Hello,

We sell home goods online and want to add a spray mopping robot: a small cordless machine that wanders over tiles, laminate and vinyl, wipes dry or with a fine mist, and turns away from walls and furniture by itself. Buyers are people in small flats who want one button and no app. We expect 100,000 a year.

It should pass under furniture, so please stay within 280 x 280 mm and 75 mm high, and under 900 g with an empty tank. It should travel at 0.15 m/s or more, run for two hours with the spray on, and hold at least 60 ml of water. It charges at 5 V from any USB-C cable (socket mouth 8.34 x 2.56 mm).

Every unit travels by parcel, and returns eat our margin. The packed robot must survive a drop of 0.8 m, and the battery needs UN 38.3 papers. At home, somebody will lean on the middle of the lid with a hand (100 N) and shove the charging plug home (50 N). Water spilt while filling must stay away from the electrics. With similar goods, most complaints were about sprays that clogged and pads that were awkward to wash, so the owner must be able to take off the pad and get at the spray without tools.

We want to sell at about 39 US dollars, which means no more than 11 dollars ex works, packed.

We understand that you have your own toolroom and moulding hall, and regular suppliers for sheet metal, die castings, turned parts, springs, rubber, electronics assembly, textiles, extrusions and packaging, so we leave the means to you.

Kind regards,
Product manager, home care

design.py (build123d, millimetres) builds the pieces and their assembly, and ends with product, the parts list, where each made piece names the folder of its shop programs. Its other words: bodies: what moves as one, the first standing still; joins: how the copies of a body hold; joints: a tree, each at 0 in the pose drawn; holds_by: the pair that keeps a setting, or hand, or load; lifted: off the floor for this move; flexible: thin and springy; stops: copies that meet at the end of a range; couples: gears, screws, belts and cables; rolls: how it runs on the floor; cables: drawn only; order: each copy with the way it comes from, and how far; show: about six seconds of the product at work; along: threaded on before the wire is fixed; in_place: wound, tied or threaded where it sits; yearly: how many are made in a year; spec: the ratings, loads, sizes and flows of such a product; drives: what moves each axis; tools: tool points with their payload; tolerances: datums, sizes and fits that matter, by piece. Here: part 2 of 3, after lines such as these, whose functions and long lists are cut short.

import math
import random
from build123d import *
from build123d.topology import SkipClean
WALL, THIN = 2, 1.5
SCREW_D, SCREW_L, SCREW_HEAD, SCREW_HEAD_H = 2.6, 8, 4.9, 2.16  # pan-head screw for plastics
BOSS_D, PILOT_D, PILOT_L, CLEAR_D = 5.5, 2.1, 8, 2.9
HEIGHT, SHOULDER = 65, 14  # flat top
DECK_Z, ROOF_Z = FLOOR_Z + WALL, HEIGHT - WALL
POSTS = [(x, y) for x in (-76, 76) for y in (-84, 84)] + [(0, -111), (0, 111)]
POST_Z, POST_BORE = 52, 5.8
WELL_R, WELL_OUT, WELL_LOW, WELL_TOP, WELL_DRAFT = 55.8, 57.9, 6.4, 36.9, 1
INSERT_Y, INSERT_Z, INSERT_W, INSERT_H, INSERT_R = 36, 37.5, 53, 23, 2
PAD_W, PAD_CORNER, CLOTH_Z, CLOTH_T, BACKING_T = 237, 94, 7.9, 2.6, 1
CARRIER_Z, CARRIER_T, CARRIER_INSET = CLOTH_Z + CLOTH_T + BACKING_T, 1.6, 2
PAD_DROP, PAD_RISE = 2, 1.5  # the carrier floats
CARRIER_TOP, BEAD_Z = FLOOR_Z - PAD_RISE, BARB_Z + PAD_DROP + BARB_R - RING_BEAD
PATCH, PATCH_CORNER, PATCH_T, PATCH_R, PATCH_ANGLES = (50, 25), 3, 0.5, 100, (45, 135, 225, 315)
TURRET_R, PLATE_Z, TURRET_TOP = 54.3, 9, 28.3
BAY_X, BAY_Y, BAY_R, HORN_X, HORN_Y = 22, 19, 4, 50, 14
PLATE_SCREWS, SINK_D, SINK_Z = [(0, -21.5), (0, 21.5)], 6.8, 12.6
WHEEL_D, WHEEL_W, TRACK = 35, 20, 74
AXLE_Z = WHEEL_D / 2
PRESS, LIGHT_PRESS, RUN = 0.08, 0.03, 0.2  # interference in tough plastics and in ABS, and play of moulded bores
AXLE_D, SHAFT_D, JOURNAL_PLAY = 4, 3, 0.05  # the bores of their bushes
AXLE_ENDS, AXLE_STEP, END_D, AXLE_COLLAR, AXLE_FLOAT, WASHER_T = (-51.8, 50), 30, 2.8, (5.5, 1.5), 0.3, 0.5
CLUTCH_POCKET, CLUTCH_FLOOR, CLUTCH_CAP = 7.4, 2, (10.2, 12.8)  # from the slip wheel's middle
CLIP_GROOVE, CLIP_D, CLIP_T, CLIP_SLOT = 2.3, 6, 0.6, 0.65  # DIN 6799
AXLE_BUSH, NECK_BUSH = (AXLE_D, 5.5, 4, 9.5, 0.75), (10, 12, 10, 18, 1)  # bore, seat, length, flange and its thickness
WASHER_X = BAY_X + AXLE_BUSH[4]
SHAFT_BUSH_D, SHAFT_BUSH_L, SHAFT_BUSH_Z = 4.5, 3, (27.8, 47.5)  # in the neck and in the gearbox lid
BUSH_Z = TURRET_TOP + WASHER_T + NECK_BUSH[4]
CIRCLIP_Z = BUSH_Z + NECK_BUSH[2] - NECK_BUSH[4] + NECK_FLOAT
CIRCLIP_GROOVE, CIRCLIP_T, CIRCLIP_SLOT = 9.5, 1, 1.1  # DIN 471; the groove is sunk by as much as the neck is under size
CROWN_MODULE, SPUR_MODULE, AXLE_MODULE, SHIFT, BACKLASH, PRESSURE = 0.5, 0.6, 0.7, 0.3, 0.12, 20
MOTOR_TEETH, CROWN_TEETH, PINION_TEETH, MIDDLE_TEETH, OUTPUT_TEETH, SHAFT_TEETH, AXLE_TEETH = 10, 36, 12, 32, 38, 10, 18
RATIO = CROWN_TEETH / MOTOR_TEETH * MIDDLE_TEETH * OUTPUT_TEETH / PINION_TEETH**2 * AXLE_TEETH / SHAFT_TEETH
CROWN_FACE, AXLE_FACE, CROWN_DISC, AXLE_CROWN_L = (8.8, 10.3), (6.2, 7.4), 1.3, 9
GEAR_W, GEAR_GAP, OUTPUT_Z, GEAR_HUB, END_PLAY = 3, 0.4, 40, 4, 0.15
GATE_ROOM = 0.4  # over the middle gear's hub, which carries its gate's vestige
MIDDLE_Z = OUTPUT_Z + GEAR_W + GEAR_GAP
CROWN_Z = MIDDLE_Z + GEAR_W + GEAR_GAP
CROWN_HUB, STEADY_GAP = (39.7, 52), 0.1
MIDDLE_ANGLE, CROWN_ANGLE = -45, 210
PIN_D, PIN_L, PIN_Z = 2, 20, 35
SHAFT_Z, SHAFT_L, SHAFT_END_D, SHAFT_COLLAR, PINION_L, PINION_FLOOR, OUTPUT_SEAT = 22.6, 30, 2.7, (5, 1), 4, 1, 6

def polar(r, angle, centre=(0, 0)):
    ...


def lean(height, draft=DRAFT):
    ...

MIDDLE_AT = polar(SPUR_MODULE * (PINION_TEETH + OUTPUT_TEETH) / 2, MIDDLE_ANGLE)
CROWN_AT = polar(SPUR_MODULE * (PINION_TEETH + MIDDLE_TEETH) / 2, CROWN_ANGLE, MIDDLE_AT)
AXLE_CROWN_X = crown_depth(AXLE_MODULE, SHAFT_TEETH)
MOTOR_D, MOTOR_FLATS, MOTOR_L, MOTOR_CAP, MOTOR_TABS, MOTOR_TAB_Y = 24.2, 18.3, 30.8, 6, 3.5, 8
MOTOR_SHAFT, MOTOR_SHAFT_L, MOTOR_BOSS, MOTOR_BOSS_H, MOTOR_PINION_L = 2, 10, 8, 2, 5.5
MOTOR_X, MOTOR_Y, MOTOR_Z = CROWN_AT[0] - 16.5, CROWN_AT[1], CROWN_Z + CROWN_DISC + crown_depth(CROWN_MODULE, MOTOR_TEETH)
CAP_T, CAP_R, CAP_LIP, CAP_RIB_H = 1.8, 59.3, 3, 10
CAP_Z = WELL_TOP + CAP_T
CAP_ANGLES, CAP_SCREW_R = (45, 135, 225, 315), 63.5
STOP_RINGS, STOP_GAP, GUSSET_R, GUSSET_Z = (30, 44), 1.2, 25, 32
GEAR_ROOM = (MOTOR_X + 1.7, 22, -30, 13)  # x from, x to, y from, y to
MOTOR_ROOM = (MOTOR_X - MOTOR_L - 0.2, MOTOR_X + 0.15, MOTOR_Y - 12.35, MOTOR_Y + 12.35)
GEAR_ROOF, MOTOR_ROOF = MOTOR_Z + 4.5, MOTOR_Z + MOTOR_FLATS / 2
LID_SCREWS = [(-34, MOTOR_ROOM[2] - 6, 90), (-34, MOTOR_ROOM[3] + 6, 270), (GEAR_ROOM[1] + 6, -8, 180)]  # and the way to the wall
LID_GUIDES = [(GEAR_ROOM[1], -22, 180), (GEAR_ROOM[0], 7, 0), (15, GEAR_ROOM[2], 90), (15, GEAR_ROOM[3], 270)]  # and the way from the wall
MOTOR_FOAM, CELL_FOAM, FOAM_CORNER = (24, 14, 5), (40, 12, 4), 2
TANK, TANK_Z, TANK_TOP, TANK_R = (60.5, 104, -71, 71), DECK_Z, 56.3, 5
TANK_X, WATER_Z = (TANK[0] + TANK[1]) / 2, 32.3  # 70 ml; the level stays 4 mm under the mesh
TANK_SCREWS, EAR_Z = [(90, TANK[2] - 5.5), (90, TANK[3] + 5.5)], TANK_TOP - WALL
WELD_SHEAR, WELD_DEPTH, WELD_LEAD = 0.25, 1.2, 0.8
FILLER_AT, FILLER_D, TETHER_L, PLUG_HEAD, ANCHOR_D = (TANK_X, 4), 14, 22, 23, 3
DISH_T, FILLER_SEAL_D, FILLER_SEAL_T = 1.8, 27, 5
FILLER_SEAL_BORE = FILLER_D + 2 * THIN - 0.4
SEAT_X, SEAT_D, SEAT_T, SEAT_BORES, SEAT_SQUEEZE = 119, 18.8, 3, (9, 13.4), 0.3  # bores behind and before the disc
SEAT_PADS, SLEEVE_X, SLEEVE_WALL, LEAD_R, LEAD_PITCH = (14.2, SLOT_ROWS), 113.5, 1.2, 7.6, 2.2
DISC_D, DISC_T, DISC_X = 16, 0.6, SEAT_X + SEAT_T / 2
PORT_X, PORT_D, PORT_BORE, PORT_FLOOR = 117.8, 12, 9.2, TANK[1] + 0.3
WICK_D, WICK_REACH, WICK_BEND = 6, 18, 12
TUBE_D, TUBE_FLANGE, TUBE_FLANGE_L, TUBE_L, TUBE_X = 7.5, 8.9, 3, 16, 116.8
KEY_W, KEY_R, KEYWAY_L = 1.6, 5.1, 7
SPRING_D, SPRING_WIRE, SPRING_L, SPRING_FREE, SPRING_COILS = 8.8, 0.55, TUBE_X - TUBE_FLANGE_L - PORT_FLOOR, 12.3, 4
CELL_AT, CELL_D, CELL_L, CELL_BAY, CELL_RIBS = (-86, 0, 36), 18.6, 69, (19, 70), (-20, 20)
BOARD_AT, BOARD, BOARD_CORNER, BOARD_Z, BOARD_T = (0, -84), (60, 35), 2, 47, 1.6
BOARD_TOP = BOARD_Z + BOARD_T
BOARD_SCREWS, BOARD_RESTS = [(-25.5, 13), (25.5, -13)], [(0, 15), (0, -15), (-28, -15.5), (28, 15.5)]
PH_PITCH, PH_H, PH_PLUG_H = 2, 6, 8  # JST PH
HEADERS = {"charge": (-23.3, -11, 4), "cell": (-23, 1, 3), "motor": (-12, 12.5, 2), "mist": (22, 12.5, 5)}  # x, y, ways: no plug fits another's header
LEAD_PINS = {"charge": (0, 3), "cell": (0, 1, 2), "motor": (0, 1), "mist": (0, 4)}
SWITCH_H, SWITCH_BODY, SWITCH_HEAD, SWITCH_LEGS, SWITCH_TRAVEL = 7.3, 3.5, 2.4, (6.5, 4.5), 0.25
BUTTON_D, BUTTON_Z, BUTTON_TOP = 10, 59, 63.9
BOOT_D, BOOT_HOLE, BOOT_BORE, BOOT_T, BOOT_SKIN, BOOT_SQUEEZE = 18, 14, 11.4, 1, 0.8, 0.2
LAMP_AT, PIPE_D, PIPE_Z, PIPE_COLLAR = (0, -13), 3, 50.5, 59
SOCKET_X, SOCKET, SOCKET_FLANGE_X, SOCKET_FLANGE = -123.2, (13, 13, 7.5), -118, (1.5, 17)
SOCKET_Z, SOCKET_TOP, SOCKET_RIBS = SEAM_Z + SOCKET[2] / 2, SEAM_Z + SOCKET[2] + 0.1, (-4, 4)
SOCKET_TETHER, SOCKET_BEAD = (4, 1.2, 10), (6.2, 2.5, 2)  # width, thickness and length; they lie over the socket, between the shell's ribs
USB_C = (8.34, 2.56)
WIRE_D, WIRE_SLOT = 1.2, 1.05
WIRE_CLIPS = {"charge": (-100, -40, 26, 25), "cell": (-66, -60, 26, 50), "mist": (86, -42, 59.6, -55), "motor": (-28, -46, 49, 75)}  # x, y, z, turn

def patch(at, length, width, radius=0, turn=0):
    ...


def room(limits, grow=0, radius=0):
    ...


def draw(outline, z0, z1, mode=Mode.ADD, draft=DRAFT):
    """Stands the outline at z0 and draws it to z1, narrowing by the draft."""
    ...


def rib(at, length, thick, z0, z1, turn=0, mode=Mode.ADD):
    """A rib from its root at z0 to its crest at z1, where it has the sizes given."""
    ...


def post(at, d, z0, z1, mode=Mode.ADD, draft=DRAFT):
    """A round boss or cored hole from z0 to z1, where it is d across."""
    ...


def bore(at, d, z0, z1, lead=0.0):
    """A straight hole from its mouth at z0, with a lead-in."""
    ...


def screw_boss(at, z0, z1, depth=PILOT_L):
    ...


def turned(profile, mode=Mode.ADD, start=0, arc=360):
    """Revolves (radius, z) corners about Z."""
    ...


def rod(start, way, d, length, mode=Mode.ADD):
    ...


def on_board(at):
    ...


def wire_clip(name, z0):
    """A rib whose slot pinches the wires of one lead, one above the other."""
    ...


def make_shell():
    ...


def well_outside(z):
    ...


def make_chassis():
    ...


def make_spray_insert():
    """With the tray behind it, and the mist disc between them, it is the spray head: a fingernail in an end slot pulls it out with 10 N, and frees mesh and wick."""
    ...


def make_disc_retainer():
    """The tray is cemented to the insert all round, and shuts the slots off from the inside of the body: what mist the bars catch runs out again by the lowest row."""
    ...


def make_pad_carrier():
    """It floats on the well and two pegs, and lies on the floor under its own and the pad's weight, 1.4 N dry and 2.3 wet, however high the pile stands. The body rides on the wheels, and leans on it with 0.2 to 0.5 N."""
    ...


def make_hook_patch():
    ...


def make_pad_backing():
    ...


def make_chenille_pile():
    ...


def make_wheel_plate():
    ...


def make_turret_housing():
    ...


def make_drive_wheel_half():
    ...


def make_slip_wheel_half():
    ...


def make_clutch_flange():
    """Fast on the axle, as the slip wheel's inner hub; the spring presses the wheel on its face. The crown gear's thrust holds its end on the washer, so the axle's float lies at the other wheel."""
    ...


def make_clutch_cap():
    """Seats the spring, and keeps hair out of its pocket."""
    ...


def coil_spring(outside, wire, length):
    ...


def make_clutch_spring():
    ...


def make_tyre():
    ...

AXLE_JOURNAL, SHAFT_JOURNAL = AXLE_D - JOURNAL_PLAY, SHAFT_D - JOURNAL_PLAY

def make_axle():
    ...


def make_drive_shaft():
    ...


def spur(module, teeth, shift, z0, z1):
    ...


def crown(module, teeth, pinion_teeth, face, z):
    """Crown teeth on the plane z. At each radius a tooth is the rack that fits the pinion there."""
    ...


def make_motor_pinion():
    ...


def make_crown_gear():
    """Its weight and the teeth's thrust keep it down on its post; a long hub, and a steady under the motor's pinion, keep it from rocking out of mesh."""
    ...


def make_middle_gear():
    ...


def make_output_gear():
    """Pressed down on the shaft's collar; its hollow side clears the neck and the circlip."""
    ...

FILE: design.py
def make_shaft_pinion():
    """Pressed on until the shaft's end meets the floor of its bore."""
    with BuildPart() as pinion:
        spur(AXLE_MODULE, SHAFT_TEETH, SHIFT, SHAFT_Z - PINION_FLOOR, SHAFT_Z + PINION_L)
        bore((0, 0), SHAFT_END_D - PRESS, SHAFT_Z + PINION_L, SHAFT_Z, 0.2)
    return pinion.part


def make_axle_crown():
    """Pressed up to the axle's collar, which lies in the plane of the teeth's roots. A tooth bears up to 15 MPa in travel and 22 at a wall, where the clutch slips."""
    with BuildPart() as gear:
        post((0, 0), 2 * AXLE_FACE[1] + 0.1, -WALL, 0, draft=0)
        crown(AXLE_MODULE, AXLE_TEETH, SHAFT_TEETH, AXLE_FACE, 0)
        post((0, 0), AXLE_D + 2 * THIN, -WALL, -AXLE_CROWN_L)
        bore((0, 0), AXLE_JOURNAL - PRESS, 0, -AXLE_CROWN_L, 0.3)
    return gear.part


# ---------------------------------------------------------------- gearbox
def motor_notches(mode=Mode.SUBTRACT):
    """Seats for the motor's two bosses and gaps for its terminals, half in the base and half in the lid."""
    rod((MOTOR_ROOM[0] - 3, MOTOR_Y, MOTOR_Z), (1, 0, 0), MOTOR_BOSS + 0.1, MOTOR_L + 6, mode)
    for side in (-1, 1):
        rod((MOTOR_ROOM[0] - 3, MOTOR_Y + side * MOTOR_TAB_Y, MOTOR_Z), (1, 0, 0), 4, 4, mode)


def make_gearbox_base():
    spread = lean(MOTOR_Z - CAP_Z)
    with BuildPart() as base:
        # cap of the well, with a splash lip and the seat of the neck's bush
        seat = NECK_BUSH[1] / 2 - LIGHT_PRESS
        turned([(seat + 0.4, BUSH_Z), (seat + WALL, BUSH_Z), (seat + WALL + 0.1, WELL_TOP), (well_outside(WELL_TOP) + 0.2, WELL_TOP), (WELL_OUT + 0.1, WELL_TOP - CAP_LIP),
                (CAP_R - 0.1, WELL_TOP - CAP_LIP), (CAP_R, WELL_TOP), (CAP_R - 0.05, CAP_Z), (seat, CAP_Z), (seat, BUSH_Z + 0.4)])
        for angle in range(45, 405, 45):  # gussets round the seat
            rib(polar((GUSSET_R + seat + 1) / 2, angle - 22.5), GUSSET_R - seat - 1, 1.2, WELL_TOP, GUSSET_Z, angle - 22.5)
        for r in STOP_RINGS:  # under a foot these land on the tyres, and the load passes by neck, deck and axle
            turned([(r - 1, WELL_TOP), (r + 1, WELL_TOP), (r + 0.7, WHEEL_D + STOP_GAP), (r - 0.7, WHEEL_D + STOP_GAP)])
        for angle in CAP_ANGLES:
            draw(patch(polar(CAP_SCREW_R - 3, angle), 14, 8, 3.9, angle), WELL_TOP, CAP_Z)
            bore(polar(CAP_SCREW_R, angle), CLEAR_D, CAP_Z, WELL_TOP)
        with BuildPart() as walls:
            for angle in (0, 90, 270, *CAP_ANGLES):  # ribs carry the body's weight from the rim to the neck
                rib(polar((CAP_R + 10) / 2 - 0.3, angle), CAP_R - 10.4, 1.1, CAP_Z, CAP_Z + CAP_RIB_H, angle)
            wire_clip("motor", CAP_Z)
            draw(room(GEAR_ROOM, THIN + spread, 3.5), CAP_Z, MOTOR_Z)
            draw(room(MOTOR_ROOM, THIN + spread, 2), CAP_Z, MOTOR_Z)
            for x, y, way in LID_SCREWS:
                rib(polar(3.2, way, (x, y)), 3.6, 1.1, CAP_Z, MOTOR_Z - 1, way)
                screw_boss((x, y), CAP_Z, MOTOR_Z, MOTOR_Z - CAP_Z - 0.5)
            draw(room(GEAR_ROOM, 0, 2), MOTOR_Z, CAP_Z, Mode.SUBTRACT)
            draw(room(MOTOR_ROOM, 0, 0.5), MOTOR_Z, CAP_Z, Mode.SUBTRACT)
            motor_notches()
        for at, top in ((MIDDLE_AT, OUTPUT_Z - 0.6 - END_PLAY), (CROWN_AT, CROWN_HUB[0])):
            post(at, 4.8, CAP_Z, top)
            post(at, 4.8, WELL_TOP, PIN_Z - 1.2)
            bore(at, PIN_D - LIGHT_PRESS, top, PIN_Z, 0.2)
        rib((CROWN_AT[0] - CROWN_FACE[0], MOTOR_Y), 1.3, 4, CAP_Z, CROWN_Z - STEADY_GAP)  # steady under the crown gear's rim
    return base.part


def make_gearbox_lid():
    with BuildPart() as lid:
        draw(room(GEAR_ROOM, THIN, 3.5), MOTOR_Z, GEAR_ROOF + THIN)
        draw(room(MOTOR_ROOM, THIN, 2), MOTOR_Z, MOTOR_ROOF + THIN)
        for x, y, way in LID_SCREWS:
            draw(patch(polar(2, way, (x, y)), 11, 7, 3.4, way), MOTOR_Z, MOTOR_Z + WALL)
            bore((x, y), CLEAR_D, MOTOR_Z + WALL, MOTOR_Z)
        draw(room(GEAR_ROOM, 0, 2), MOTOR_Z, GEAR_ROOF, Mode.SUBTRACT)
        draw(room(MOTOR_ROOM, 0, 0.5), MOTOR_Z, MOTOR_ROOF, Mode.SUBTRACT)
        motor_notches()
        for x, y, way in LID_GUIDES:  # ribs that enter the base and centre the lid
            rib(polar(1, way, (x, y)), 3, 1.1, GEAR_ROOF, MOTOR_Z, way)
            rib(polar(1.25, way, (x, y)), 2.3, 1, MOTOR_Z, MOTOR_Z - WALL, way)
        # seat of the drive shaft's bush
        low = SHAFT_BUSH_Z[1]
        post((0, 0), SHAFT_BUSH_D + 2 * THIN, GEAR_ROOF, low)
        bore((0, 0), SHAFT_BUSH_D - LIGHT_PRESS, low, low + SHAFT_BUSH_L, 0.3)
        post((0, 0), SHAFT_D + 0.5, low + SHAFT_BUSH_L, GEAR_ROOF, Mode.SUBTRACT)
        # bosses that trap the pins and keep the gears down
        for at, low in ((MIDDLE_AT, MIDDLE_Z + GEAR_W + 0.3 + GATE_ROOM), (CROWN_AT, CROWN_HUB[1] + END_PLAY)):
            post(at, PIN_D + 2.5, GEAR_ROOF, low)
            post(at, PIN_D + 0.04, low, PIN_Z + PIN_L + END_PLAY, Mode.SUBTRACT)
            post(at, PIN_D + 0.1, low, low + 0.3, Mode.SUBTRACT, 45)
    return lid.part


def washer(bore_d, outside, thick=WASHER_T):
    with BuildPart() as ring:
        with BuildSketch():
            Circle(outside / 2)
            Circle(bore_d / 2, mode=Mode.SUBTRACT)
        extrude(amount=thick)
    return ring.part


def foam(size):
    with BuildPart() as pad:
        with BuildSketch():
            RectangleRounded(size[0], size[1], FOAM_CORNER)
        extrude(amount=size[2])
    return pad.part


def make_motor_foam():
    return foam(MOTOR_FOAM)


def make_cell_foam():
    return foam(CELL_FOAM)


# ---------------------------------------------------------------- tank and atomiser; the round pieces lie along their own Z, which is the product's X
def make_tank():
    """The water stands only in its lowest third, under the wick's port; when the robot is turned over, it lies under the mouth of the filler's tube."""
    with BuildPart() as tank:
        draw(room(TANK, 0, TANK_R), TANK_TOP, TANK_Z)
        for at in TANK_SCREWS:
            draw(patch((at[0], at[1] - math.copysign(1.2, at[1])), 9, 10.4, 2), TANK_TOP, EAR_Z)
            bore(at, CLEAR_D, TANK_TOP, EAR_Z)
        with BuildPart(mode=Mode.PRIVATE) as port:
            post((0, 0), PORT_D, TANK[1] - 1, PORT_X - 0.8)
            post((0, 0), PORT_D - 0.7, PORT_X - 0.8, PORT_X, draft=23)
        with BuildPart(mode=Mode.PRIVATE) as holes:
            post((0, 0), PORT_BORE, PORT_X, PORT_FLOOR)
            rib((0, KEY_R / 2), KEY_W + RUN, KEY_R + RUN, PORT_X, PORT_X - KEYWAY_L)  # keyway
            post((0, 0), TUBE_D + 0.3, PORT_FLOOR, TANK[1] - 2 * THIN, draft=0)
        add(NOZZLE * port.part)
        draw(room(TANK, -THIN, TANK_R - THIN), TANK_TOP, TANK_Z + THIN, Mode.SUBTRACT)
        add(NOZZLE * holes.part, mode=Mode.SUBTRACT)
    return tank.part


def make_tank_lid():
    """The filler's tube dips down to the full level: there it traps the air in the tank, and the water rises in the neck."""
    with BuildPart() as lid:
        draw(room(TANK, 0, TANK_R), TANK_TOP, TANK_TOP + THIN)
        # shear joint for ultrasonic welding: the tongue is larger than the tank's mouth and melts into its wall, until the lid stops on the rim
        draw(room(TANK, WELD_SHEAR - THIN, TANK_R - THIN + WELD_SHEAR), TANK_TOP, TANK_TOP - WELD_DEPTH, draft=0)
        draw(room(TANK, -THIN - 0.1, TANK_R - THIN - 0.1), TANK_TOP - WELD_DEPTH, TANK_TOP - WELD_DEPTH - WELD_LEAD, draft=15)
        draw(room(TANK, -THIN - 1.3, TANK_R - THIN - 1.3), TANK_TOP - WELD_DEPTH - WELD_LEAD, TANK_TOP, Mode.SUBTRACT)
        post(FILLER_AT, FILLER_D + 2 * THIN, TANK_TOP + THIN, ROOF_Z)
        post(FILLER_AT, FILLER_D + 2 * THIN - 0.6, TANK_TOP, WATER_Z)
        post(FILLER_AT, FILLER_D - 2 * lean(ROOF_Z - WATER_Z), ROOF_Z, WATER_Z, Mode.SUBTRACT)
        wire_clip("mist", TANK_TOP + THIN)
    return lid.part


def make_filler_seal():
    """Closed-cell foam, squeezed by a third between tank and shell: what is spilt in the dish stays outside."""
    return washer(FILLER_SEAL_BORE, FILLER_SEAL_D, FILLER_SEAL_T)


def make_filler_plug():
    under = ROOF_Z - DISH_T
    with BuildPart() as plug:
        turned([(0, HEIGHT), (PLUG_HEAD / 2 - 0.5, HEIGHT), (PLUG_HEAD / 2, HEIGHT - 0.5), (PLUG_HEAD / 2, ROOF_Z), (FILLER_D / 2 + 0.3, ROOF_Z), (FILLER_D / 2 + 0.3, TANK_TOP),
                (FILLER_D / 2 - 0.4, TANK_TOP - 1.2), (FILLER_D / 2 - 1.9, TANK_TOP - 1.2), (FILLER_D / 2 - 2, ROOF_Z), (0, ROOF_Z)])
        bore((0, 0), 1.3, HEIGHT, ROOF_Z)  # vent
        draw(patch((0, TETHER_L / 2 + 4), 6, TETHER_L - 2, 2.9), ROOF_Z, ROOF_Z + 1.2, draft=0)
        post((0, TETHER_L), ANCHOR_D, ROOF_Z, under, draft=0)
        post((0, TETHER_L), ANCHOR_D - 0.6, under, under - 1.4, draft=33)
    return plug.part


def make_wick_tube():
    """Grips the wick's head; the spring bears on its flange, and a key keeps the wick's tail downward. With the spray head off, flange and key still stand in the port."""
    r, back = TUBE_D / 2, TUBE_X - TUBE_FLANGE_L
    with BuildPart() as tube:
        turned([(0, TUBE_X - TUBE_L), (r - 0.15, TUBE_X - TUBE_L), (r, back), (TUBE_FLANGE / 2, back), (TUBE_FLANGE / 2 - lean(TUBE_FLANGE_L), TUBE_X), (0, TUBE_X)])
        rib((0, KEY_R / 2), KEY_W, KEY_R, back, TUBE_X)
        post((0, 0), WICK_D - 0.6, TUBE_X, TUBE_X - TUBE_L, Mode.SUBTRACT)
        post((0, 0), WICK_D - 0.4, TUBE_X, TUBE_X - 0.5, Mode.SUBTRACT, 45)
    return tube.part


def make_wick_spring():
    return coil_spring(SPRING_D, SPRING_WIRE, SPRING_L)


def make_disc_seat():
    """The disc is buttoned into its groove. Its sleeve is stretched over the tank's port, and takes up the play between shell and tank."""
    outer, back, front, sleeve = SEAT_D / 2, SEAT_BORES[0] / 2, SEAT_BORES[1] / 2, PORT_D / 2 - SEAT_SQUEEZE
    low, high, groove = DISC_X - DISC_T / 2 + 0.05, DISC_X + DISC_T / 2 - 0.05, DISC_D / 2 - 0.1
    with BuildPart() as seat:
        turned([(outer, SEAT_X), (outer, SEAT_X + SEAT_T), (front, SEAT_X + SEAT_T), (front, high), (groove, high), (groove, low), (back, low), (back, SEAT_X), (sleeve, SEAT_X),
                (sleeve, SLEEVE_X + 1), (sleeve + 0.6, SLEEVE_X), (sleeve + SLEEVE_WALL, SLEEVE_X), (sleeve + SLEEVE_WALL, SEAT_X)])
        for side in (-1, 1):  # the leads pass tightly
            bore((-LEAD_R, side * LEAD_PITCH / 2), WIRE_D - 0.1, SEAT_X, DISC_X)
    return seat.part


# ---------------------------------------------------------------- controls
def header_pins(x, y, ways):
    return [(x + PH_PITCH * (k - (ways - 1) / 2), y) for k in range(ways)]


def make_main_board():
    with BuildPart() as board:
        with BuildSketch():
            RectangleRounded(*BOARD, BOARD_CORNER)
            with Locations(*BOARD_SCREWS):
                Circle(1.35, mode=Mode.SUBTRACT)
            with Locations(*[pin for header in HEADERS.values() for pin in header_pins(*header)]):
                Circle(0.375, mode=Mode.SUBTRACT)
            with GridLocations(*SWITCH_LEGS, 2, 2):
                Circle(0.55, mode=Mode.SUBTRACT)
        extrude(amount=BOARD_T)
    return board.part


def make_button():
    """Small and sunk under its boot, so that a thumb which presses hard bears mostly on the shell and spares the switch."""
    r, under, head = BUTTON_D / 2, BUTTON_TOP - THIN, BOARD_TOP + SWITCH_H
    with BuildPart() as button:
        turned([(0, BUTTON_TOP), (r - 0.6, BUTTON_TOP), (r - 0.1, BUTTON_TOP - 0.5), (r, BUTTON_Z), (r - 1.2, BUTTON_Z), (r - 1.3, under), (0, under)])
        post((0, 0), 4.8, under, head - 2.7)
        draw(patch((0, 0), SWITCH_HEAD - 0.04, SWITCH_HEAD - 0.04), head - 2.7, head, Mode.SUBTRACT, 0)  # fits the switch's square head
        post((0, 0), 1.9, head, under - 0.5, Mode.SUBTRACT)
    return button.part


def make_button_boot():
    """A blind grommet, pushed into the shell from above: the button is pressed through its skin, and spilt water stays outside."""
    r, neck, under = BOOT_BORE / 2, BOOT_HOLE / 2 + BOOT_SQUEEZE, ROOF_Z - BOOT_T
    with BuildPart() as boot:
        turned([(0, HEIGHT - 0.2), (r - 2.6, HEIGHT - 0.2), (r - 2, HEIGHT), (BOOT_D / 2 - 0.4, HEIGHT), (BOOT_D / 2, HEIGHT - 0.4), (BOOT_D / 2, HEIGHT - BOOT_T), (neck, HEIGHT - BOOT_T), (neck, under),
                (neck + 0.4, under), (neck + 0.4, under - 0.4), (neck - 0.6, under - 1.6), (r, under - 1.6), (r, HEIGHT - BOOT_SKIN), (0, HEIGHT - BOOT_SKIN)])
    return boot.part


def make_light_pipe():
    r = PIPE_D / 2
    with BuildPart() as pipe:
        turned([(0, PIPE_Z), (r + 0.3, PIPE_Z), (r + 0.3, PIPE_COLLAR - 1.2), (r + 0.9, PIPE_COLLAR - 1.2), (r + 0.9, PIPE_COLLAR), (r, PIPE_COLLAR), (r, HEIGHT - 0.3), (r - 0.3, HEIGHT), (0, HEIGHT)])
    return pipe.part


def make_socket_cap():
    with BuildPart() as cap:
        with BuildSketch():
            RectangleRounded(SOCKET[1] - 0.4, SOCKET[2] - 0.5, 1)
        extrude(amount=-THIN)
        with BuildSketch():
            SlotOverall(USB_C[0] + 0.3, USB_C[1] + 0.3)  # plug for the USB-C mouth
        extrude(amount=1.8)
        with BuildSketch(Plane.XY.offset(-THIN)):
            with Locations((SOCKET[1] / 2 - 1.6, 0)):
                SlotOverall(5, 1.4, rotation=90)  # grip for a fingernail
        extrude(amount=-0.3)
        # tether, which slides over the socket; its bead stays behind the shell's wall
        (wide, thick, reach), low = SOCKET_TETHER, SOCKET_TOP - SOCKET_Z
        draw(patch((0, low), wide, 2 * thick), -THIN, 0, draft=0)
        draw(patch((0, low + thick / 2), wide, thick), 0, reach, draft=0)
        draw(patch((0, low + SOCKET_BEAD[1] / 2), *SOCKET_BEAD[:2]), reach, reach + SOCKET_BEAD[2], draft=0)
    return cap.part


# ---------------------------------------------------------------- bought parts
def make_screw():
    r, head = SCREW_D / 2, SCREW_HEAD / 2
    with BuildPart() as screw:
        turned([(0, -SCREW_L), (0.25, -SCREW_L), (r, 0.8 * SCREW_D - SCREW_L), (r, 0), (head, 0), (head, 1.25), (head - 0.8, SCREW_HEAD_H), (0, SCREW_HEAD_H)])
        for turn in (0, 90):
            draw(patch((0, 0), 2.8, 0.7, turn=turn), SCREW_HEAD_H, 1, Mode.SUBTRACT, 10)
    return screw.part


def flanged_bush(bore_d, seat, length, flange, thick):
    with BuildPart() as bush:
        turned([(bore_d / 2, thick), (flange / 2, thick), (flange / 2, 0), (seat / 2, 0), (seat / 2, thick - length + 0.5), (seat / 2 - 0.3, thick - length), (bore_d / 2, thick - length)])
    return bush.part


def make_shaft_bush():
    with BuildPart() as bush:
        post((0, 0), SHAFT_BUSH_D, 0, SHAFT_BUSH_L, draft=0)
        bore((0, 0), SHAFT_D, 0, SHAFT_BUSH_L)
        chamfer(bush.edges().filter_by(GeomType.CIRCLE), 0.2)
    return bush.part


def make_neck_circlip():
    inner, lug, width, hole, wide, gap = CIRCLIP_GROOVE / 2, 3.3, 1.8, 1.5, 3, 2.4  # DIN 471, as it sits in its groove
    across = (gap + wide) / 2
    with BuildPart() as ring:
        with BuildSketch():
            with Locations((0, 0.2 * width)):
                Circle(inner + 0.8 * width)
            with Locations((-across, -0.6 * inner), (across, -0.6 * inner)):
                Rectangle(wide, inner + lug, align=(Align.CENTER, Align.MAX))
            Circle(inner + lug, mode=Mode.INTERSECT)
            Circle(inner, mode=Mode.SUBTRACT)
            Rectangle(gap, inner + 2 * lug, align=(Align.CENTER, Align.MAX), mode=Mode.SUBTRACT)
            down = math.sqrt((inner + lug - hole) ** 2 - across**2)
            with Locations((-across, -down), (across, -down)):
                Circle(hole / 2, mode=Mode.SUBTRACT)  # for the pliers
        extrude(amount=CIRCLIP_T)
    return ring.part


def make_wheel_clip():
    with BuildPart() as clip:
        with BuildSketch():
            Circle(CLIP_D / 2)
            Circle(CLIP_GROOVE / 2, mode=Mode.SUBTRACT)
            Rectangle(CLIP_D, 0.85 * CLIP_GROOVE, align=(Align.MIN, Align.CENTER), mode=Mode.SUBTRACT)
        extrude(amount=CLIP_T)
    return clip.part


def make_gear_pin():
    r = PIN_D / 2
    with BuildPart() as pin:
        turned([(0, 0), (r - 0.2, 0), (r, 0.2), (r, PIN_L - 0.2), (r - 0.2, PIN_L), (0, PIN_L)])
    return pin.part


def make_motor():
    with BuildPart() as motor:
        with BuildSketch():
            Circle(MOTOR_D / 2)
            Rectangle(MOTOR_D + 1, MOTOR_FLATS, mode=Mode.INTERSECT)
        extrude(amount=MOTOR_CAP - MOTOR_L)
        fillet(motor.faces().sort_by(Axis.Z)[-1].edges(), 0.9)
        with BuildSketch(Plane.XY.offset(MOTOR_CAP - MOTOR_L)):
            Circle(MOTOR_D / 2 - 0.5)
            Rectangle(MOTOR_D, MOTOR_FLATS - 1, mode=Mode.INTERSECT)
        extrude(amount=-MOTOR_CAP)
        post((0, 0), MOTOR_BOSS, -MOTOR_L - MOTOR_TABS / 2, MOTOR_BOSS_H, draft=0)
        bore((0, 0), MOTOR_SHAFT + 0.04, MOTOR_BOSS_H, -3)
        for side in (-1, 1):
            draw(patch((side * MOTOR_TAB_Y, 0), 0.4, 2.4), -MOTOR_L, -MOTOR_L - MOTOR_TABS, draft=0)
    return motor.part


def make_motor_shaft():
    with BuildPart() as spindle:
        post((0, 0), MOTOR_SHAFT, -2.9, MOTOR_SHAFT_L, draft=0)
        chamfer(spindle.edges().group_by(Axis.Z)[-1], 0.2)
    return spindle.part


def make_cell():
    with BuildPart() as cell:
        Cylinder(CELL_D / 2, CELL_L)
        fillet(cell.edges().filter_by(GeomType.CIRCLE), 0.8)
    return cell.part


def make_mist_disc():
    with BuildPart() as disc:
        Cylinder(DISC_D / 2, DISC_T)
        with PolarLocations(1, 6):
            Hole(0.25)  # the mesh has some 700 holes of 5 microns
    return disc.part


def make_wick():
    """A soft cord: its head lies on the disc, and its tail hangs down to the tank's floor."""
    with BuildPart() as wick:
        with BuildLine(Plane.XZ) as path:
            Line((0, 0), (-WICK_REACH, 0))
            CenterArc((-WICK_REACH, -WICK_BEND), WICK_BEND, 90, 90)
            Line((-WICK_REACH - WICK_BEND, -WICK_BEND), (-WICK_REACH - WICK_BEND, TANK_Z + WALL - INSERT_Z))
        with BuildSketch(Plane.YZ):
            Circle(WICK_D / 2)
        sweep(path=path.wire())
    return wick.part


def make_charging_socket():
    with BuildPart() as socket:
        draw(patch((0, 0), SOCKET[1], SOCKET[2], 0.5), 0, SOCKET[0], draft=0)
        draw(patch((0, 0), SOCKET_FLANGE[1], SOCKET[2], 0.5), SOCKET_FLANGE_X - SOCKET_X, SOCKET_FLANGE_X - SOCKET_X + SOCKET_FLANGE[0], draft=0)
        with BuildSketch():
            SlotOverall(*USB_C)  # USB-C receptacle
        extrude(amount=6.2, mode=Mode.SUBTRACT)
        draw(patch((0, 0), 6.7, 0.7), 6.2, 2, draft=0)
    return socket.part


def header(name):
    """JST PH header, with its key slot."""
    ways = HEADERS[name][2]
    length = PH_PITCH * (ways - 1) + 3.9
    with BuildPart() as socket:
        draw(patch((0, -0.55), length, 4.5), 0, PH_H, draft=0)
        draw(patch((0, -0.55), length - 1, 3.5), PH_H, THIN, Mode.SUBTRACT, 0)
        draw(patch((0, 1.5), 1.2, 1), PH_H, THIN, Mode.SUBTRACT, 0)
        for at in header_pins(0, 0, ways):
            draw(patch(at, 0.5, 0.5), -3.4, PH_H - 1, draft=0)
    return socket.part


def plug(name):
    """JST PH housing, with its key."""
    ways = HEADERS[name][2]
    length = PH_PITCH * (ways - 1) + 3.9
    with BuildPart() as housing:
        draw(patch((0, -0.55), length - 0.95, 3.55), THIN, PH_H, draft=0)
        draw(patch((0, 1.4), 1, 0.6), THIN + 1, PH_H, draft=0)
        draw(patch((0, -0.55), length - 0.1, 4.4), PH_H, PH_PLUG_H, draft=0)
        for at in header_pins(0, 0, ways):
            draw(patch(at, 0.5, 0.5), THIN, PH_H - 0.5, Mode.SUBTRACT, 0)
    return housing.part


def make_switch_body():
    with BuildPart() as body:
        draw(patch((0, 0), 6, 6), 0, SWITCH_BODY, draft=0)
        bore((0, 0), 3.7, SWITCH_BODY, SWITCH_BODY - 0.8 - SWITCH_TRAVEL)
        for x in (-SWITCH_LEGS[0] / 2, SWITCH_LEGS[0] / 2):
            for y in (-SWITCH_LEGS[1] / 2, SWITCH_LEGS[1] / 2):
                draw(patch((x, y), 0.3, 0.7), -3.5, 1.3, draft=0)
                draw(patch((0.92 * x, y), 0.6, 0.7), 1, 1.3, draft=0)
    return body.part


def make_switch_stem():
    with BuildPart() as stem:
        post((0, 0), 3.5, SWITCH_BODY - 0.8, SWITCH_H - 3, draft=0)
        draw(patch((0, 0), SWITCH_HEAD, SWITCH_HEAD), SWITCH_H - 3, SWITCH_H, draft=0)
    return stem.part


# ---------------------------------------------------------------- places
def along_x(x, y, z, way=1):
    """Lays a piece's Z along the product's X."""
    return Location(Plane((x, y, z), x_dir=(0, way, 0), z_dir=(way, 0, 0)))


def meshed(turn, teeth, other_teeth, toward):
    """The turn at which a gear meshes with one that stands at turn and sees it in the direction toward."""
    return toward + 180 + 180 / other_teeth + (toward - turn) * teeth / other_teeth


NOZZLE = along_x(0, INSERT_Y, INSERT_Z)
MOTOR = along_x(MOTOR_X, MOTOR_Y, MOTOR_Z)
AXLE = along_x(0, 0, AXLE_Z)
CLUTCH = along_x(-TRACK / 2, 0, AXLE_Z, -1)
SOCKET_PLACE = along_x(SOCKET_X, 0, SOCKET_Z)
UPSIDE_DOWN = Rot(0, 180, 0)
MIDDLE_TURN = meshed(0, OUTPUT_TEETH, PINION_TEETH, MIDDLE_ANGLE)
CROWN_TURN = meshed(MIDDLE_TURN, MIDDLE_TEETH, PINION_TEETH, CROWN_ANGLE)
MOTOR_TURN = 180 / MOTOR_TEETH - 90 - (CROWN_TURN - 180) * CROWN_TEETH / MOTOR_TEETH

if __name__ == "__main__":
    screw, tyre, drive_half, slip_half = make_screw(), make_tyre(), make_drive_wheel_half(), make_slip_wheel_half()
    hook_patch, gear_pin, shaft_bush, axle_bush, axle_washer = make_hook_patch(), make_gear_pin(), make_shaft_bush(), flanged_bush(*AXLE_BUSH), washer(4.2, 8)
    seats = {name: Pos(*on_board(at), BOARD_TOP) for name, at in HEADERS.items()}
    assembly = Compound(children=[
        make_chassis(),  # Chassis-1
        make_shell(),  # Shell-1
        make_spray_insert(),  # Spray insert-1
        make_pad_carrier(),  # Pad carrier-1
        *[Pos(*polar(PATCH_R, a), CARRIER_Z) * Rot(0, 0, a + 90) * hook_patch for a in PATCH_ANGLES],  # Hook patch
        Pos(0, 0, CLOTH_Z + CLOTH_T) * make_pad_backing(),  # Pad backing-1
        make_chenille_pile(),  # Chenille pile-1
        make_wheel_plate(),  # Wheel plate-1
        make_turret_housing(),  # Turret housing-1
        *[Pos(*at, SINK_Z) * UPSIDE_DOWN * screw for at in PLATE_SCREWS],  # Plate screw
        AXLE * make_axle(),  # Axle-1
        AXLE * Pos(0, 0, AXLE_CROWN_X) * UPSIDE_DOWN * Rot(0, 0, 90 + 180 / AXLE_TEETH) * make_axle_crown(),  # Axle crown-1

        *[along_x(side * BAY_X, 0, AXLE_Z, side) * axle_bush for side in (1, -1)],  # Axle bush
        *[along_x(side * WASHER_X, 0, AXLE_Z, side) * axle_washer for side in (1, -1)],  # Axle washer
        *[along_x(TRACK / 2, 0, AXLE_Z, side) * drive_half for side in (1, -1)],  # Drive wheel half
        *[along_x(-TRACK / 2, 0, AXLE_Z, side) * slip_half for side in (1, -1)],  # Slip wheel half
        *[along_x(side * TRACK / 2, 0, AXLE_Z) * tyre for side in (1, -1)],  # Tyre
        along_x(-TRACK / 2, 0, AXLE_Z) * make_clutch_flange(),  # Clutch flange-1
        CLUTCH * Pos(0, 0, CLUTCH_FLOOR) * washer(3.2, 7),  # Clutch washer-1
        CLUTCH * Pos(0, 0, CLUTCH_FLOOR + WASHER_T) * make_clutch_spring(),  # Clutch spring-1
        CLUTCH * make_clutch_cap(),  # Clutch cap-1
        CLUTCH * Pos(0, 0, CLUTCH_CAP[1]) * make_wheel_clip(),  # Wheel clip-1
        Pos(0, 0, TURRET_TOP) * washer(10, 16),  # Neck shim-1
        Pos(0, 0, BUSH_Z) * UPSIDE_DOWN * flanged_bush(*NECK_BUSH),  # Neck bush-1
        Pos(0, 0, CIRCLIP_Z) * make_neck_circlip(),  # Neck circlip-1
        *[Pos(0, 0, z) * shaft_bush for z in SHAFT_BUSH_Z],  # Shaft bush
        make_drive_shaft(),  # Drive shaft-1
        make_shaft_pinion(),  # Shaft pinion-1
        make_output_gear(),  # Output gear-1
        Pos(*MIDDLE_AT) * Rot(0, 0, MIDDLE_TURN) * make_middle_gear(),  # Middle gear-1
        Pos(*CROWN_AT) * Rot(0, 0, CROWN_TURN) * make_crown_gear(),  # Crown gear-1
        *[Pos(*at, PIN_Z) * gear_pin for at in (MIDDLE_AT, CROWN_AT)],  # Gear pin
        MOTOR * make_motor(),  # Motor-1
        MOTOR * make_motor_shaft(),  # Motor shaft-1
        MOTOR * Rot(0, 0, MOTOR_TURN) * make_motor_pinion(),  # Motor pinion-1
        Pos(MOTOR_X - MOTOR_L / 2, MOTOR_Y, CAP_Z) * make_motor_foam(),  # Motor foam-1
        make_gearbox_base(),  # Gearbox base-1
        make_gearbox_lid(),  # Gearbox lid-1
        *[Pos(x, y, MOTOR_Z + WALL) * screw for x, y, _ in LID_SCREWS],  # Lid screw
        *[Pos(*polar(CAP_SCREW_R, a), CAP_Z) * screw for a in CAP_ANGLES],  # Gearbox screw
        make_tank(),  # Tank-1
        make_tank_lid(),  # Tank lid-1
        Pos(*FILLER_AT, TANK_TOP + THIN) * make_filler_seal(),  # Filler seal-1
        Pos(*FILLER_AT) * make_filler_plug(),  # Filler plug-1
        *[Pos(*at, TANK_TOP) * screw for at in TANK_SCREWS],  # Tank screw
        NOZZLE * make_wick_tube(),  # Wick tube-1
        NOZZLE * Pos(0, 0, PORT_FLOOR) * make_wick_spring(),  # Wick spring-1
        Pos(DISC_X - DISC_T / 2, INSERT_Y, INSERT_Z) * make_wick(),  # Wick-1
        NOZZLE * Pos(0, 0, DISC_X) * make_mist_disc(),  # Mist disc-1
        NOZZLE * make_disc_seat(),  # Disc seat-1
        make_disc_retainer(),  # Disc retainer-1
        Pos(*CELL_AT) * Rot(90, 0, 0) * make_cell(),  # Cell-1
        Pos(*CELL_AT[:2], CELL_AT[2] + CELL_D / 2) * Rot(0, 0, 90) * make_cell_foam(),  # Cell foam-1
        Pos(*BOARD_AT, BOARD_Z) * make_main_board(),  # Main board-1
        *[Pos(*on_board(at), BOARD_TOP) * screw for at in BOARD_SCREWS],  # Board screw
        seats["motor"] * header("motor"),  # Header-1
        seats["motor"] * plug("motor"),  # Lead plug-1
        seats["cell"] * header("cell"),  # Cell header-1
        seats["cell"] * plug("cell"),  # Cell plug-1
        seats["charge"] * header("charge"),  # Charge header-1
        seats["charge"] * plug("charge"),  # Charge plug-1
        seats["mist"] * header("mist"),  # Mist header-1
        seats["mist"] * plug("mist"),  # Mist plug-1
        Pos(*BOARD_AT, BOARD_TOP) * make_switch_body(),  # Switch body-1
        Pos(*BOARD_AT, BOARD_TOP) * make_switch_stem(),  # Switch stem-1
        Pos(*BOARD_AT) * make_button(),  # Button-1
        Pos(*BOARD_AT) * make_button_boot(),  # Button boot-1
        Pos(*on_board(LAMP_AT)) * make_light_pipe(),  # Light pipe-1
        SOCKET_PLACE * make_charging_socket(),  # Charging socket-1
        SOCKET_PLACE * make_socket_cap(),  # Socket cap-1
        *[Pos(*at, POST_Z - WALL) * UPSIDE_DOWN * screw for at in POSTS],  # Shell screw
    ])


# ---------------------------------------------------------------- the product
def copies(name, count):
    return [f"{name}-{k + 1}" for k in range(count)]


def made(name, material, finish, **more):
    return {name: {"folder": name.lower().replace(" ", "_"), "material": material, "finish": finish, **more}}


def bought(name, what, material=None, finish=None, grams=None):
    return {name: {k: v for k, v in {"bought": what, "material": material, "finish": finish, "grams": grams}.items() if v}}


def put(names, way, travel, **more):
    return {"put": names.split(", ") if isinstance(names, str) else names, "from": list(way), "travel": travel, **more}


def wire(colour, points):
    """A wire through these points of the chassis."""
    ways = [(Vector(points[min(k + 1, len(points) - 1)]) - Vector(p)).normalized() + (Vector(p) - Vector(points[k - 1])).normalized() if 0 < k < len(points) - 1
            else Vector(points[k + 1]) - Vector(p) if k == 0 else Vector(p) - Vector(points[k - 1]) for k, p in enumerate(points)]
    return {"d": WIRE_D, "finish": f"{colour} plastic", "through": [["chassis", [round(v, 2) for v in p], [round(v, 3) for v in way.normalized()]] for p, way in zip(points, ways)]}


def lead(name, colours, starts, route, arrive):
    """The wires of one lead: each from its terminal, along the route (x, y, z, and the way across, or None where they lie one above the other), and down into its plug."""
    top, wires = BOARD_TOP + PH_PLUG_H, []
    for k, (colour, start, pin) in enumerate(zip(colours, starts, LEAD_PINS[name])):
        aside, (x, y) = (k - (len(colours) - 1) / 2) * (WIRE_D + 0.15), on_board(header_pins(*HEADERS[name])[pin])
        along = [(u, v, z + aside) if across is None else (*polar(aside, across, (u, v)), z) for u, v, z, across in route]
        wires.append(wire(colour, [*start, *along, (*polar(8, arrive, (x, y)), top + 4.4), (*polar(1.3, arrive, (x, y)), top + 3.2), (x, y, top + 0.4), (x, y, top)]))
    return wires


def in_clip(name):
    x, y, z, turn = WIRE_CLIPS[name]
    return [(*polar(step, turn - 90, (x, y)), z, None) for step in (-4, 0, 4)]


UP, DOWN, RIGHT, LEFT = (0, 0, 1), (0, 0, -1), (1, 0, 0), (-1, 0, 0)
BLACK, GREY, NATURAL, POM = "#2c2c2f plastic", "#58585b plastic", "#efece2 plastic", "acetal (POM)"
SCREW = f"TAPPING {SCREW_D}x{SCREW_L}"
MOTOR_NAME = "small brushed DC motor 280, 3.7 V, 7000 rpm, 1.3 W"
SWITCH_NAME = "tactile switch 6 x 6 x 7.3, through-hole, square head, 1.6 N"
TERMINAL_X, CELL_END, SOCKET_BACK, DISC_BACK = MOTOR_X - MOTOR_L - MOTOR_TABS, CELL_AT[1] - CELL_L / 2, SOCKET_X + SOCKET[0], DISC_X - DISC_T / 2
BUSH_PLASTIC = "filled pa6 with solid lubricant"
HEADER_COPIES, PLUG_COPIES = ["Header-1", "Cell header-1", "Charge header-1", "Mist header-1"], ["Lead plug-1", "Cell plug-1", "Charge plug-1", "Mist plug-1"]

product = {
    "name": "Spray mopping robot",
    "yearly": 100000,
    "pieces": {
        **made("Chassis", "ABS", BLACK),
        **made("Shell", "ABS", BLACK),
        **made("Spray insert", "ABS", "#8e2a38 plastic"),
        **made("Pad carrier", "ABS", "#dcdade plastic"),
        **made("Hook patch", "fabric", "white fabric"),
        **made("Pad backing", "fabric", "#c4babf fabric"),
        **bought("Chenille pile", "chenille microfibre mop cloth, 80% polyester, fingers 3 x 10 mm", "fabric", "#cfc5ca fabric", 50),
        **made("Wheel plate", "ABS", GREY),
        **made("Turret housing", "ABS", BLACK),
        **made("Axle", "stainless steel 304", "stainless steel"),
        **made("Axle crown", POM, NATURAL),
        **made("Drive wheel half", POM, "#1c1c1e plastic"),
        **made("Slip wheel half", POM, "#1c1c1e plastic"),
        **made("Tyre", "TPE", "#464649 rubber"),
        **bought("Axle bush", "flanged plain bush 4 x 5.5 x 4, flange 9.5, plastic", BUSH_PLASTIC, "dark grey plastic", 0.11),
        **bought("Axle washer", "nylon shim washer 4.2 x 8 x 0.5", "pa6", "black plastic", 0.02),
        **made("Clutch flange", "PA6", "#1c1c1e plastic"),
        **made("Clutch cap", "PA6", "#1c1c1e plastic"),
        **made("Clutch spring", "stainless steel 304", "stainless steel"),
        **bought("Clutch washer", "ISO7089 M3", "stainless steel"),
        "Wheel clip": {"bought": f"DIN6799 {CLIP_GROOVE}", "material": "stainless steel", "finish": "stainless steel", "flexible": True},
        **bought("Neck bush", "flanged plain bush 10 x 12 x 10, flange 18, plastic", BUSH_PLASTIC, "dark grey plastic", 0.7),
        **bought("Neck shim", "shim ring 10 x 16 x 0.5, stainless, DIN 988", "stainless steel", "stainless steel", 0.48),
        "Neck circlip": {"bought": "shaft circlip DIN 471 10 x 1, groove 9.6 x 1.1", "material": "spring steel", "finish": "blackened spring steel", "grams": 0.43, "flexible": True},
        **bought("Shaft bush", "plain sleeve bush 3 x 4.5 x 3, plastic", BUSH_PLASTIC, "dark grey plastic", 0.04),
        **made("Drive shaft", "stainless steel 304", "stainless steel"),
        **made("Shaft pinion", "PA6", NATURAL),
        **made("Output gear", POM, NATURAL),
        **made("Middle gear", "PA6", NATURAL),
        **made("Crown gear", POM, NATURAL),
        **made("Motor pinion", "PA6", NATURAL),
        **bought("Gear pin", f"ISO2338 {PIN_D}x{PIN_L}"),
        **bought("Motor", MOTOR_NAME, "steel", "zinc steel", 41.5),
        **bought("Motor shaft", MOTOR_NAME, "steel", "steel", 0.3),
        **made("Motor foam", "foam", "black foam"),
        **made("Gearbox base", "ABS", BLACK),
        **made("Gearbox lid", "ABS", BLACK),
        **made("Tank", "PP", "#dfe6ea plastic"),
        **made("Tank lid", "PP", "#dfe6ea plastic"),
        **made("Filler seal", "foam", "black foam"),
        **made("Filler plug", "silicone", "dark grey rubber"),
        **made("Wick tube", "PP", "white plastic"),
        **made("Wick spring", "stainless steel 304", "stainless steel"),
        **bought("Wick", "humidifier wick 6 x 42, soft polyester cord", "felt", "white felt", 0.3),
        **bought("Mist disc", "piezo mesh atomiser disc 16 mm, 110 kHz, 1.2 W", "stainless steel", "stainless steel", 0.6),
        **made("Disc seat", "silicone", "black rubber"),
        **made("Disc retainer", "ABS", BLACK),
        **bought("Cell", "lithium-ion cell 18650, 3.7 V 2000 mAh, with protection board, thermistor and leads", "steel", "#2f6fc0 plastic", 45),
        **made("Cell foam", "foam", "black foam"),
        **made("Main board", "FR4", "green"),
        **bought("Header", "JST PH header B2B-PH-K, 2 pins, 2 A", "pa6", "white plastic", 0.1),
        **bought("Cell header", "JST PH header B3B-PH-K, 3 pins, 2 A", "pa6", "white plastic", 0.15),
        **bought("Charge header", "JST PH header B4B-PH-K, 4 pins, 2 A", "pa6", "white plastic", 0.2),
        **bought("Mist header", "JST PH header B5B-PH-K, 5 pins, 2 A 100 V", "pa6", "white plastic", 0.25),
        **bought("Lead plug", "JST PH plug PHR-2 with crimped contacts, 2 A", "pa6", "white plastic", 0.1),
        **bought("Cell plug", "JST PH plug PHR-3 with crimped contacts, 2 A", "pa6", "white plastic", 0.15),
        **bought("Charge plug", "JST PH plug PHR-4 with crimped contacts, 2 A", "pa6", "white plastic", 0.15),
        **bought("Mist plug", "JST PH plug PHR-5 with crimped contacts, 2 A 100 V", "pa6", "white plastic", 0.2),
        **bought("Switch body", SWITCH_NAME, "pa6", "black plastic", 0.25),
        **bought("Switch stem", SWITCH_NAME, "pom", "grey plastic", 0.05),
        **made("Button", "ABS", GREY),
        **made("Button boot", "silicone", "dark grey rubber"),
        **made("Light pipe", "PC", "clear"),
        **bought("Charging socket", "USB-C charging socket for a wall slot, 5 V 2 A, two leads, with 5k1 pull-downs", "pa6", "black plastic", 1.5),
        **made("Socket cap", "silicone", "dark grey rubber"),
        **bought("Plate screw", SCREW, finish="blackened steel"),
        **{f"{place} screw": {"bought": SCREW} for place in ("Lid", "Gearbox", "Tank", "Board", "Shell")},
    },
    "bodies": {
        "chassis": ["Chassis-1"],
        "turret": ["Turret housing-1", "Wheel plate-1", *copies("Plate screw", 2), *copies("Axle bush", 2), "Shaft bush-1", "Neck shim-1", "Neck circlip-1"],
        "axle": ["Axle-1", "Axle crown-1", *copies("Drive wheel half", 2), "Tyre-1", *copies("Axle washer", 2), "Clutch flange-1", "Clutch washer-1", "Clutch spring-1", "Clutch cap-1", "Wheel clip-1"],
        "slip wheel": [*copies("Slip wheel half", 2), "Tyre-2"],
        "drive shaft": ["Drive shaft-1", "Shaft pinion-1", "Output gear-1"],
        "middle gear": ["Middle gear-1"],
        "crown gear": ["Crown gear-1"],
        "rotor": ["Motor shaft-1", "Motor pinion-1"],
        "button": ["Switch stem-1", "Button-1"],
        "pad": ["Pad carrier-1", *copies("Hook patch", 4), "Pad backing-1", "Chenille pile-1"],
    },
    "joins": [
        ["Disc retainer-1", "Shell-1", "snap"], ["Spray insert-1", "Disc retainer-1", "glue"], ["Mist disc-1", "Disc seat-1", "snap"], ["Disc seat-1", "Tank-1", "press"], ["Wick-1", "Wick tube-1", "press"],
        ["Light pipe-1", "Shell-1", "glue"], ["Button boot-1", "Shell-1", "press"], ["Pad carrier-1", "Chassis-1", "snap"],
        *[[c, "Pad carrier-1", "glue"] for c in copies("Hook patch", 4)],
        *[["Pad backing-1", c, "glue"] for c in copies("Hook patch", 4)],
        ["Chenille pile-1", "Pad backing-1", "sew"],
        ["Axle crown-1", "Axle-1", "press"], ["Clutch flange-1", "Axle-1", "press"], *[[c, "Axle-1", "press"] for c in copies("Drive wheel half", 2)],
        [*copies("Drive wheel half", 2), "press"], [*copies("Slip wheel half", 2), "press"],
        ["Tyre-1", "Drive wheel half-1", "press"], ["Tyre-2", "Slip wheel half-1", "press"],  # stretched over both halves, with a rib between them
        ["Neck circlip-1", "Turret housing-1", "snap"], ["Neck bush-1", "Gearbox base-1", "press"], *[[c, "Gearbox base-1", "press"] for c in copies("Gear pin", 2)],
        ["Shaft bush-1", "Turret housing-1", "press"], ["Shaft bush-2", "Gearbox lid-1", "press"],
        ["Shaft pinion-1", "Drive shaft-1", "press"], ["Output gear-1", "Drive shaft-1", "press"], ["Motor pinion-1", "Motor shaft-1", "press"],
        ["Motor foam-1", "Gearbox base-1", "glue"], ["Cell foam-1", "Cell-1", "glue"],
        ["Tank lid-1", "Tank-1", "weld"], ["Filler plug-1", "Tank lid-1", "press"], ["Socket cap-1", "Charging socket-1", "press"],
        *[[c, "Main board-1", "solder"] for c in (*HEADER_COPIES, "Switch body-1")],
        *[[*pair, "press"] for pair in zip(PLUG_COPIES, HEADER_COPIES)],
        ["Button-1", "Switch stem-1", "press"],
    ],
    "joints": [
        {"name": "turret", "type": "hinge", "on": "chassis", "moves": "turret", "at": [0, 0, BUSH_Z], "axis": UP},
        {"name": "wheels", "type": "hinge", "on": "turret", "moves": "slip wheel", "at": [0, 0, AXLE_Z], "axis": RIGHT},
        {"name": "clutch", "type": "hinge", "on": "slip wheel", "moves": "axle", "at": [-TRACK / 2, 0, AXLE_Z], "axis": RIGHT},
        {"name": "drive shaft", "type": "hinge", "on": "chassis", "moves": "drive shaft", "at": [0, 0, OUTPUT_Z], "axis": UP},
        {"name": "middle gear", "type": "hinge", "on": "chassis", "moves": "middle gear", "at": [*MIDDLE_AT, MIDDLE_Z], "axis": UP},
        {"name": "crown gear", "type": "hinge", "on": "chassis", "moves": "crown gear", "at": [*CROWN_AT, CROWN_Z], "axis": UP},
        {"name": "rotor", "type": "hinge", "on": "chassis", "moves": "rotor", "at": [MOTOR_X, MOTOR_Y, MOTOR_Z], "axis": RIGHT},
        {"name": "button", "type": "slide", "on": "chassis", "moves": "button", "at": [*BOARD_AT, BOARD_TOP + SWITCH_H], "axis": DOWN, "range": [0, SWITCH_TRAVEL]},
        # The floor carries the pad; off the floor it hangs on the tabs' barbs
        {"name": "pad", "type": "slide", "on": "chassis", "moves": "pad", "at": [0, 0, BEAD_Z], "axis": UP, "range": [-PAD_DROP, PAD_RISE], "holds_by": "load", "lifted": True},
    ],
    "stops": [{"joint": "pad", "at": at, "between": ["Pad carrier-1", "Chassis-1"]} for at in (-PAD_DROP, PAD_RISE)],
    "couples": [
        {"follows": "drive shaft", "drive": "wheels", "ratio": -AXLE_TEETH / SHAFT_TEETH, "between": ["Shaft pinion-1", "Axle crown-1"]},
        # Turret and axle are a differential: the shaft's turns are the turret's plus 1.8 times the axle's. The turret's only drag is 3 to 9 mN m, at its neck and shim, which run in silicone grease.
        # Each tyre carries about 3 N. The clutch is not greased, and bears 22 mN m wet and 31 dry: it holds against the drag of a wet pad.
        {"follows": "clutch", "drive": "turret", "ratio": SHAFT_TEETH / AXLE_TEETH, "between": ["Axle crown-1", "Shaft pinion-1"]},
        {"follows": "middle gear", "drive": "drive shaft", "ratio": -OUTPUT_TEETH / PINION_TEETH, "between": ["Middle gear-1", "Output gear-1"]},
        {"follows": "crown gear", "drive": "middle gear", "ratio": -MIDDLE_TEETH / PINION_TEETH, "between": ["Crown gear-1", "Middle gear-1"]},
        {"follows": "rotor", "drive": "crown gear", "ratio": -CROWN_TEETH / MOTOR_TEETH, "between": ["Motor pinion-1", "Crown gear-1"]},
    ],
    # The motor runs at 6000 rpm and gives 1.6 mN m for good; each greased stage passes 90%. The controller holds it to 0.6 A, or 2.3 mN m, which spares the teeth; the tyres slip before that.
    "drives": [
        {"joint": "wheels", "by": ["Motor-1", "Motor shaft-1"], "rated": 0.057, "peak": 0.08, "speed": round(6000 * 6 / RATIO)},
    ],
    "tools": [{"on": "Tank-1", "at": [TANK_X, (TANK[2] + TANK[3]) / 2, (TANK_Z + WATER_Z) / 2], "payload_kg": 0.085}],  # an overfilled tank
    "rolls": {"along": [0, 1, 0], "wheels": [["wheels", "Tyre-1"], ["wheels", "Tyre-2"]]},
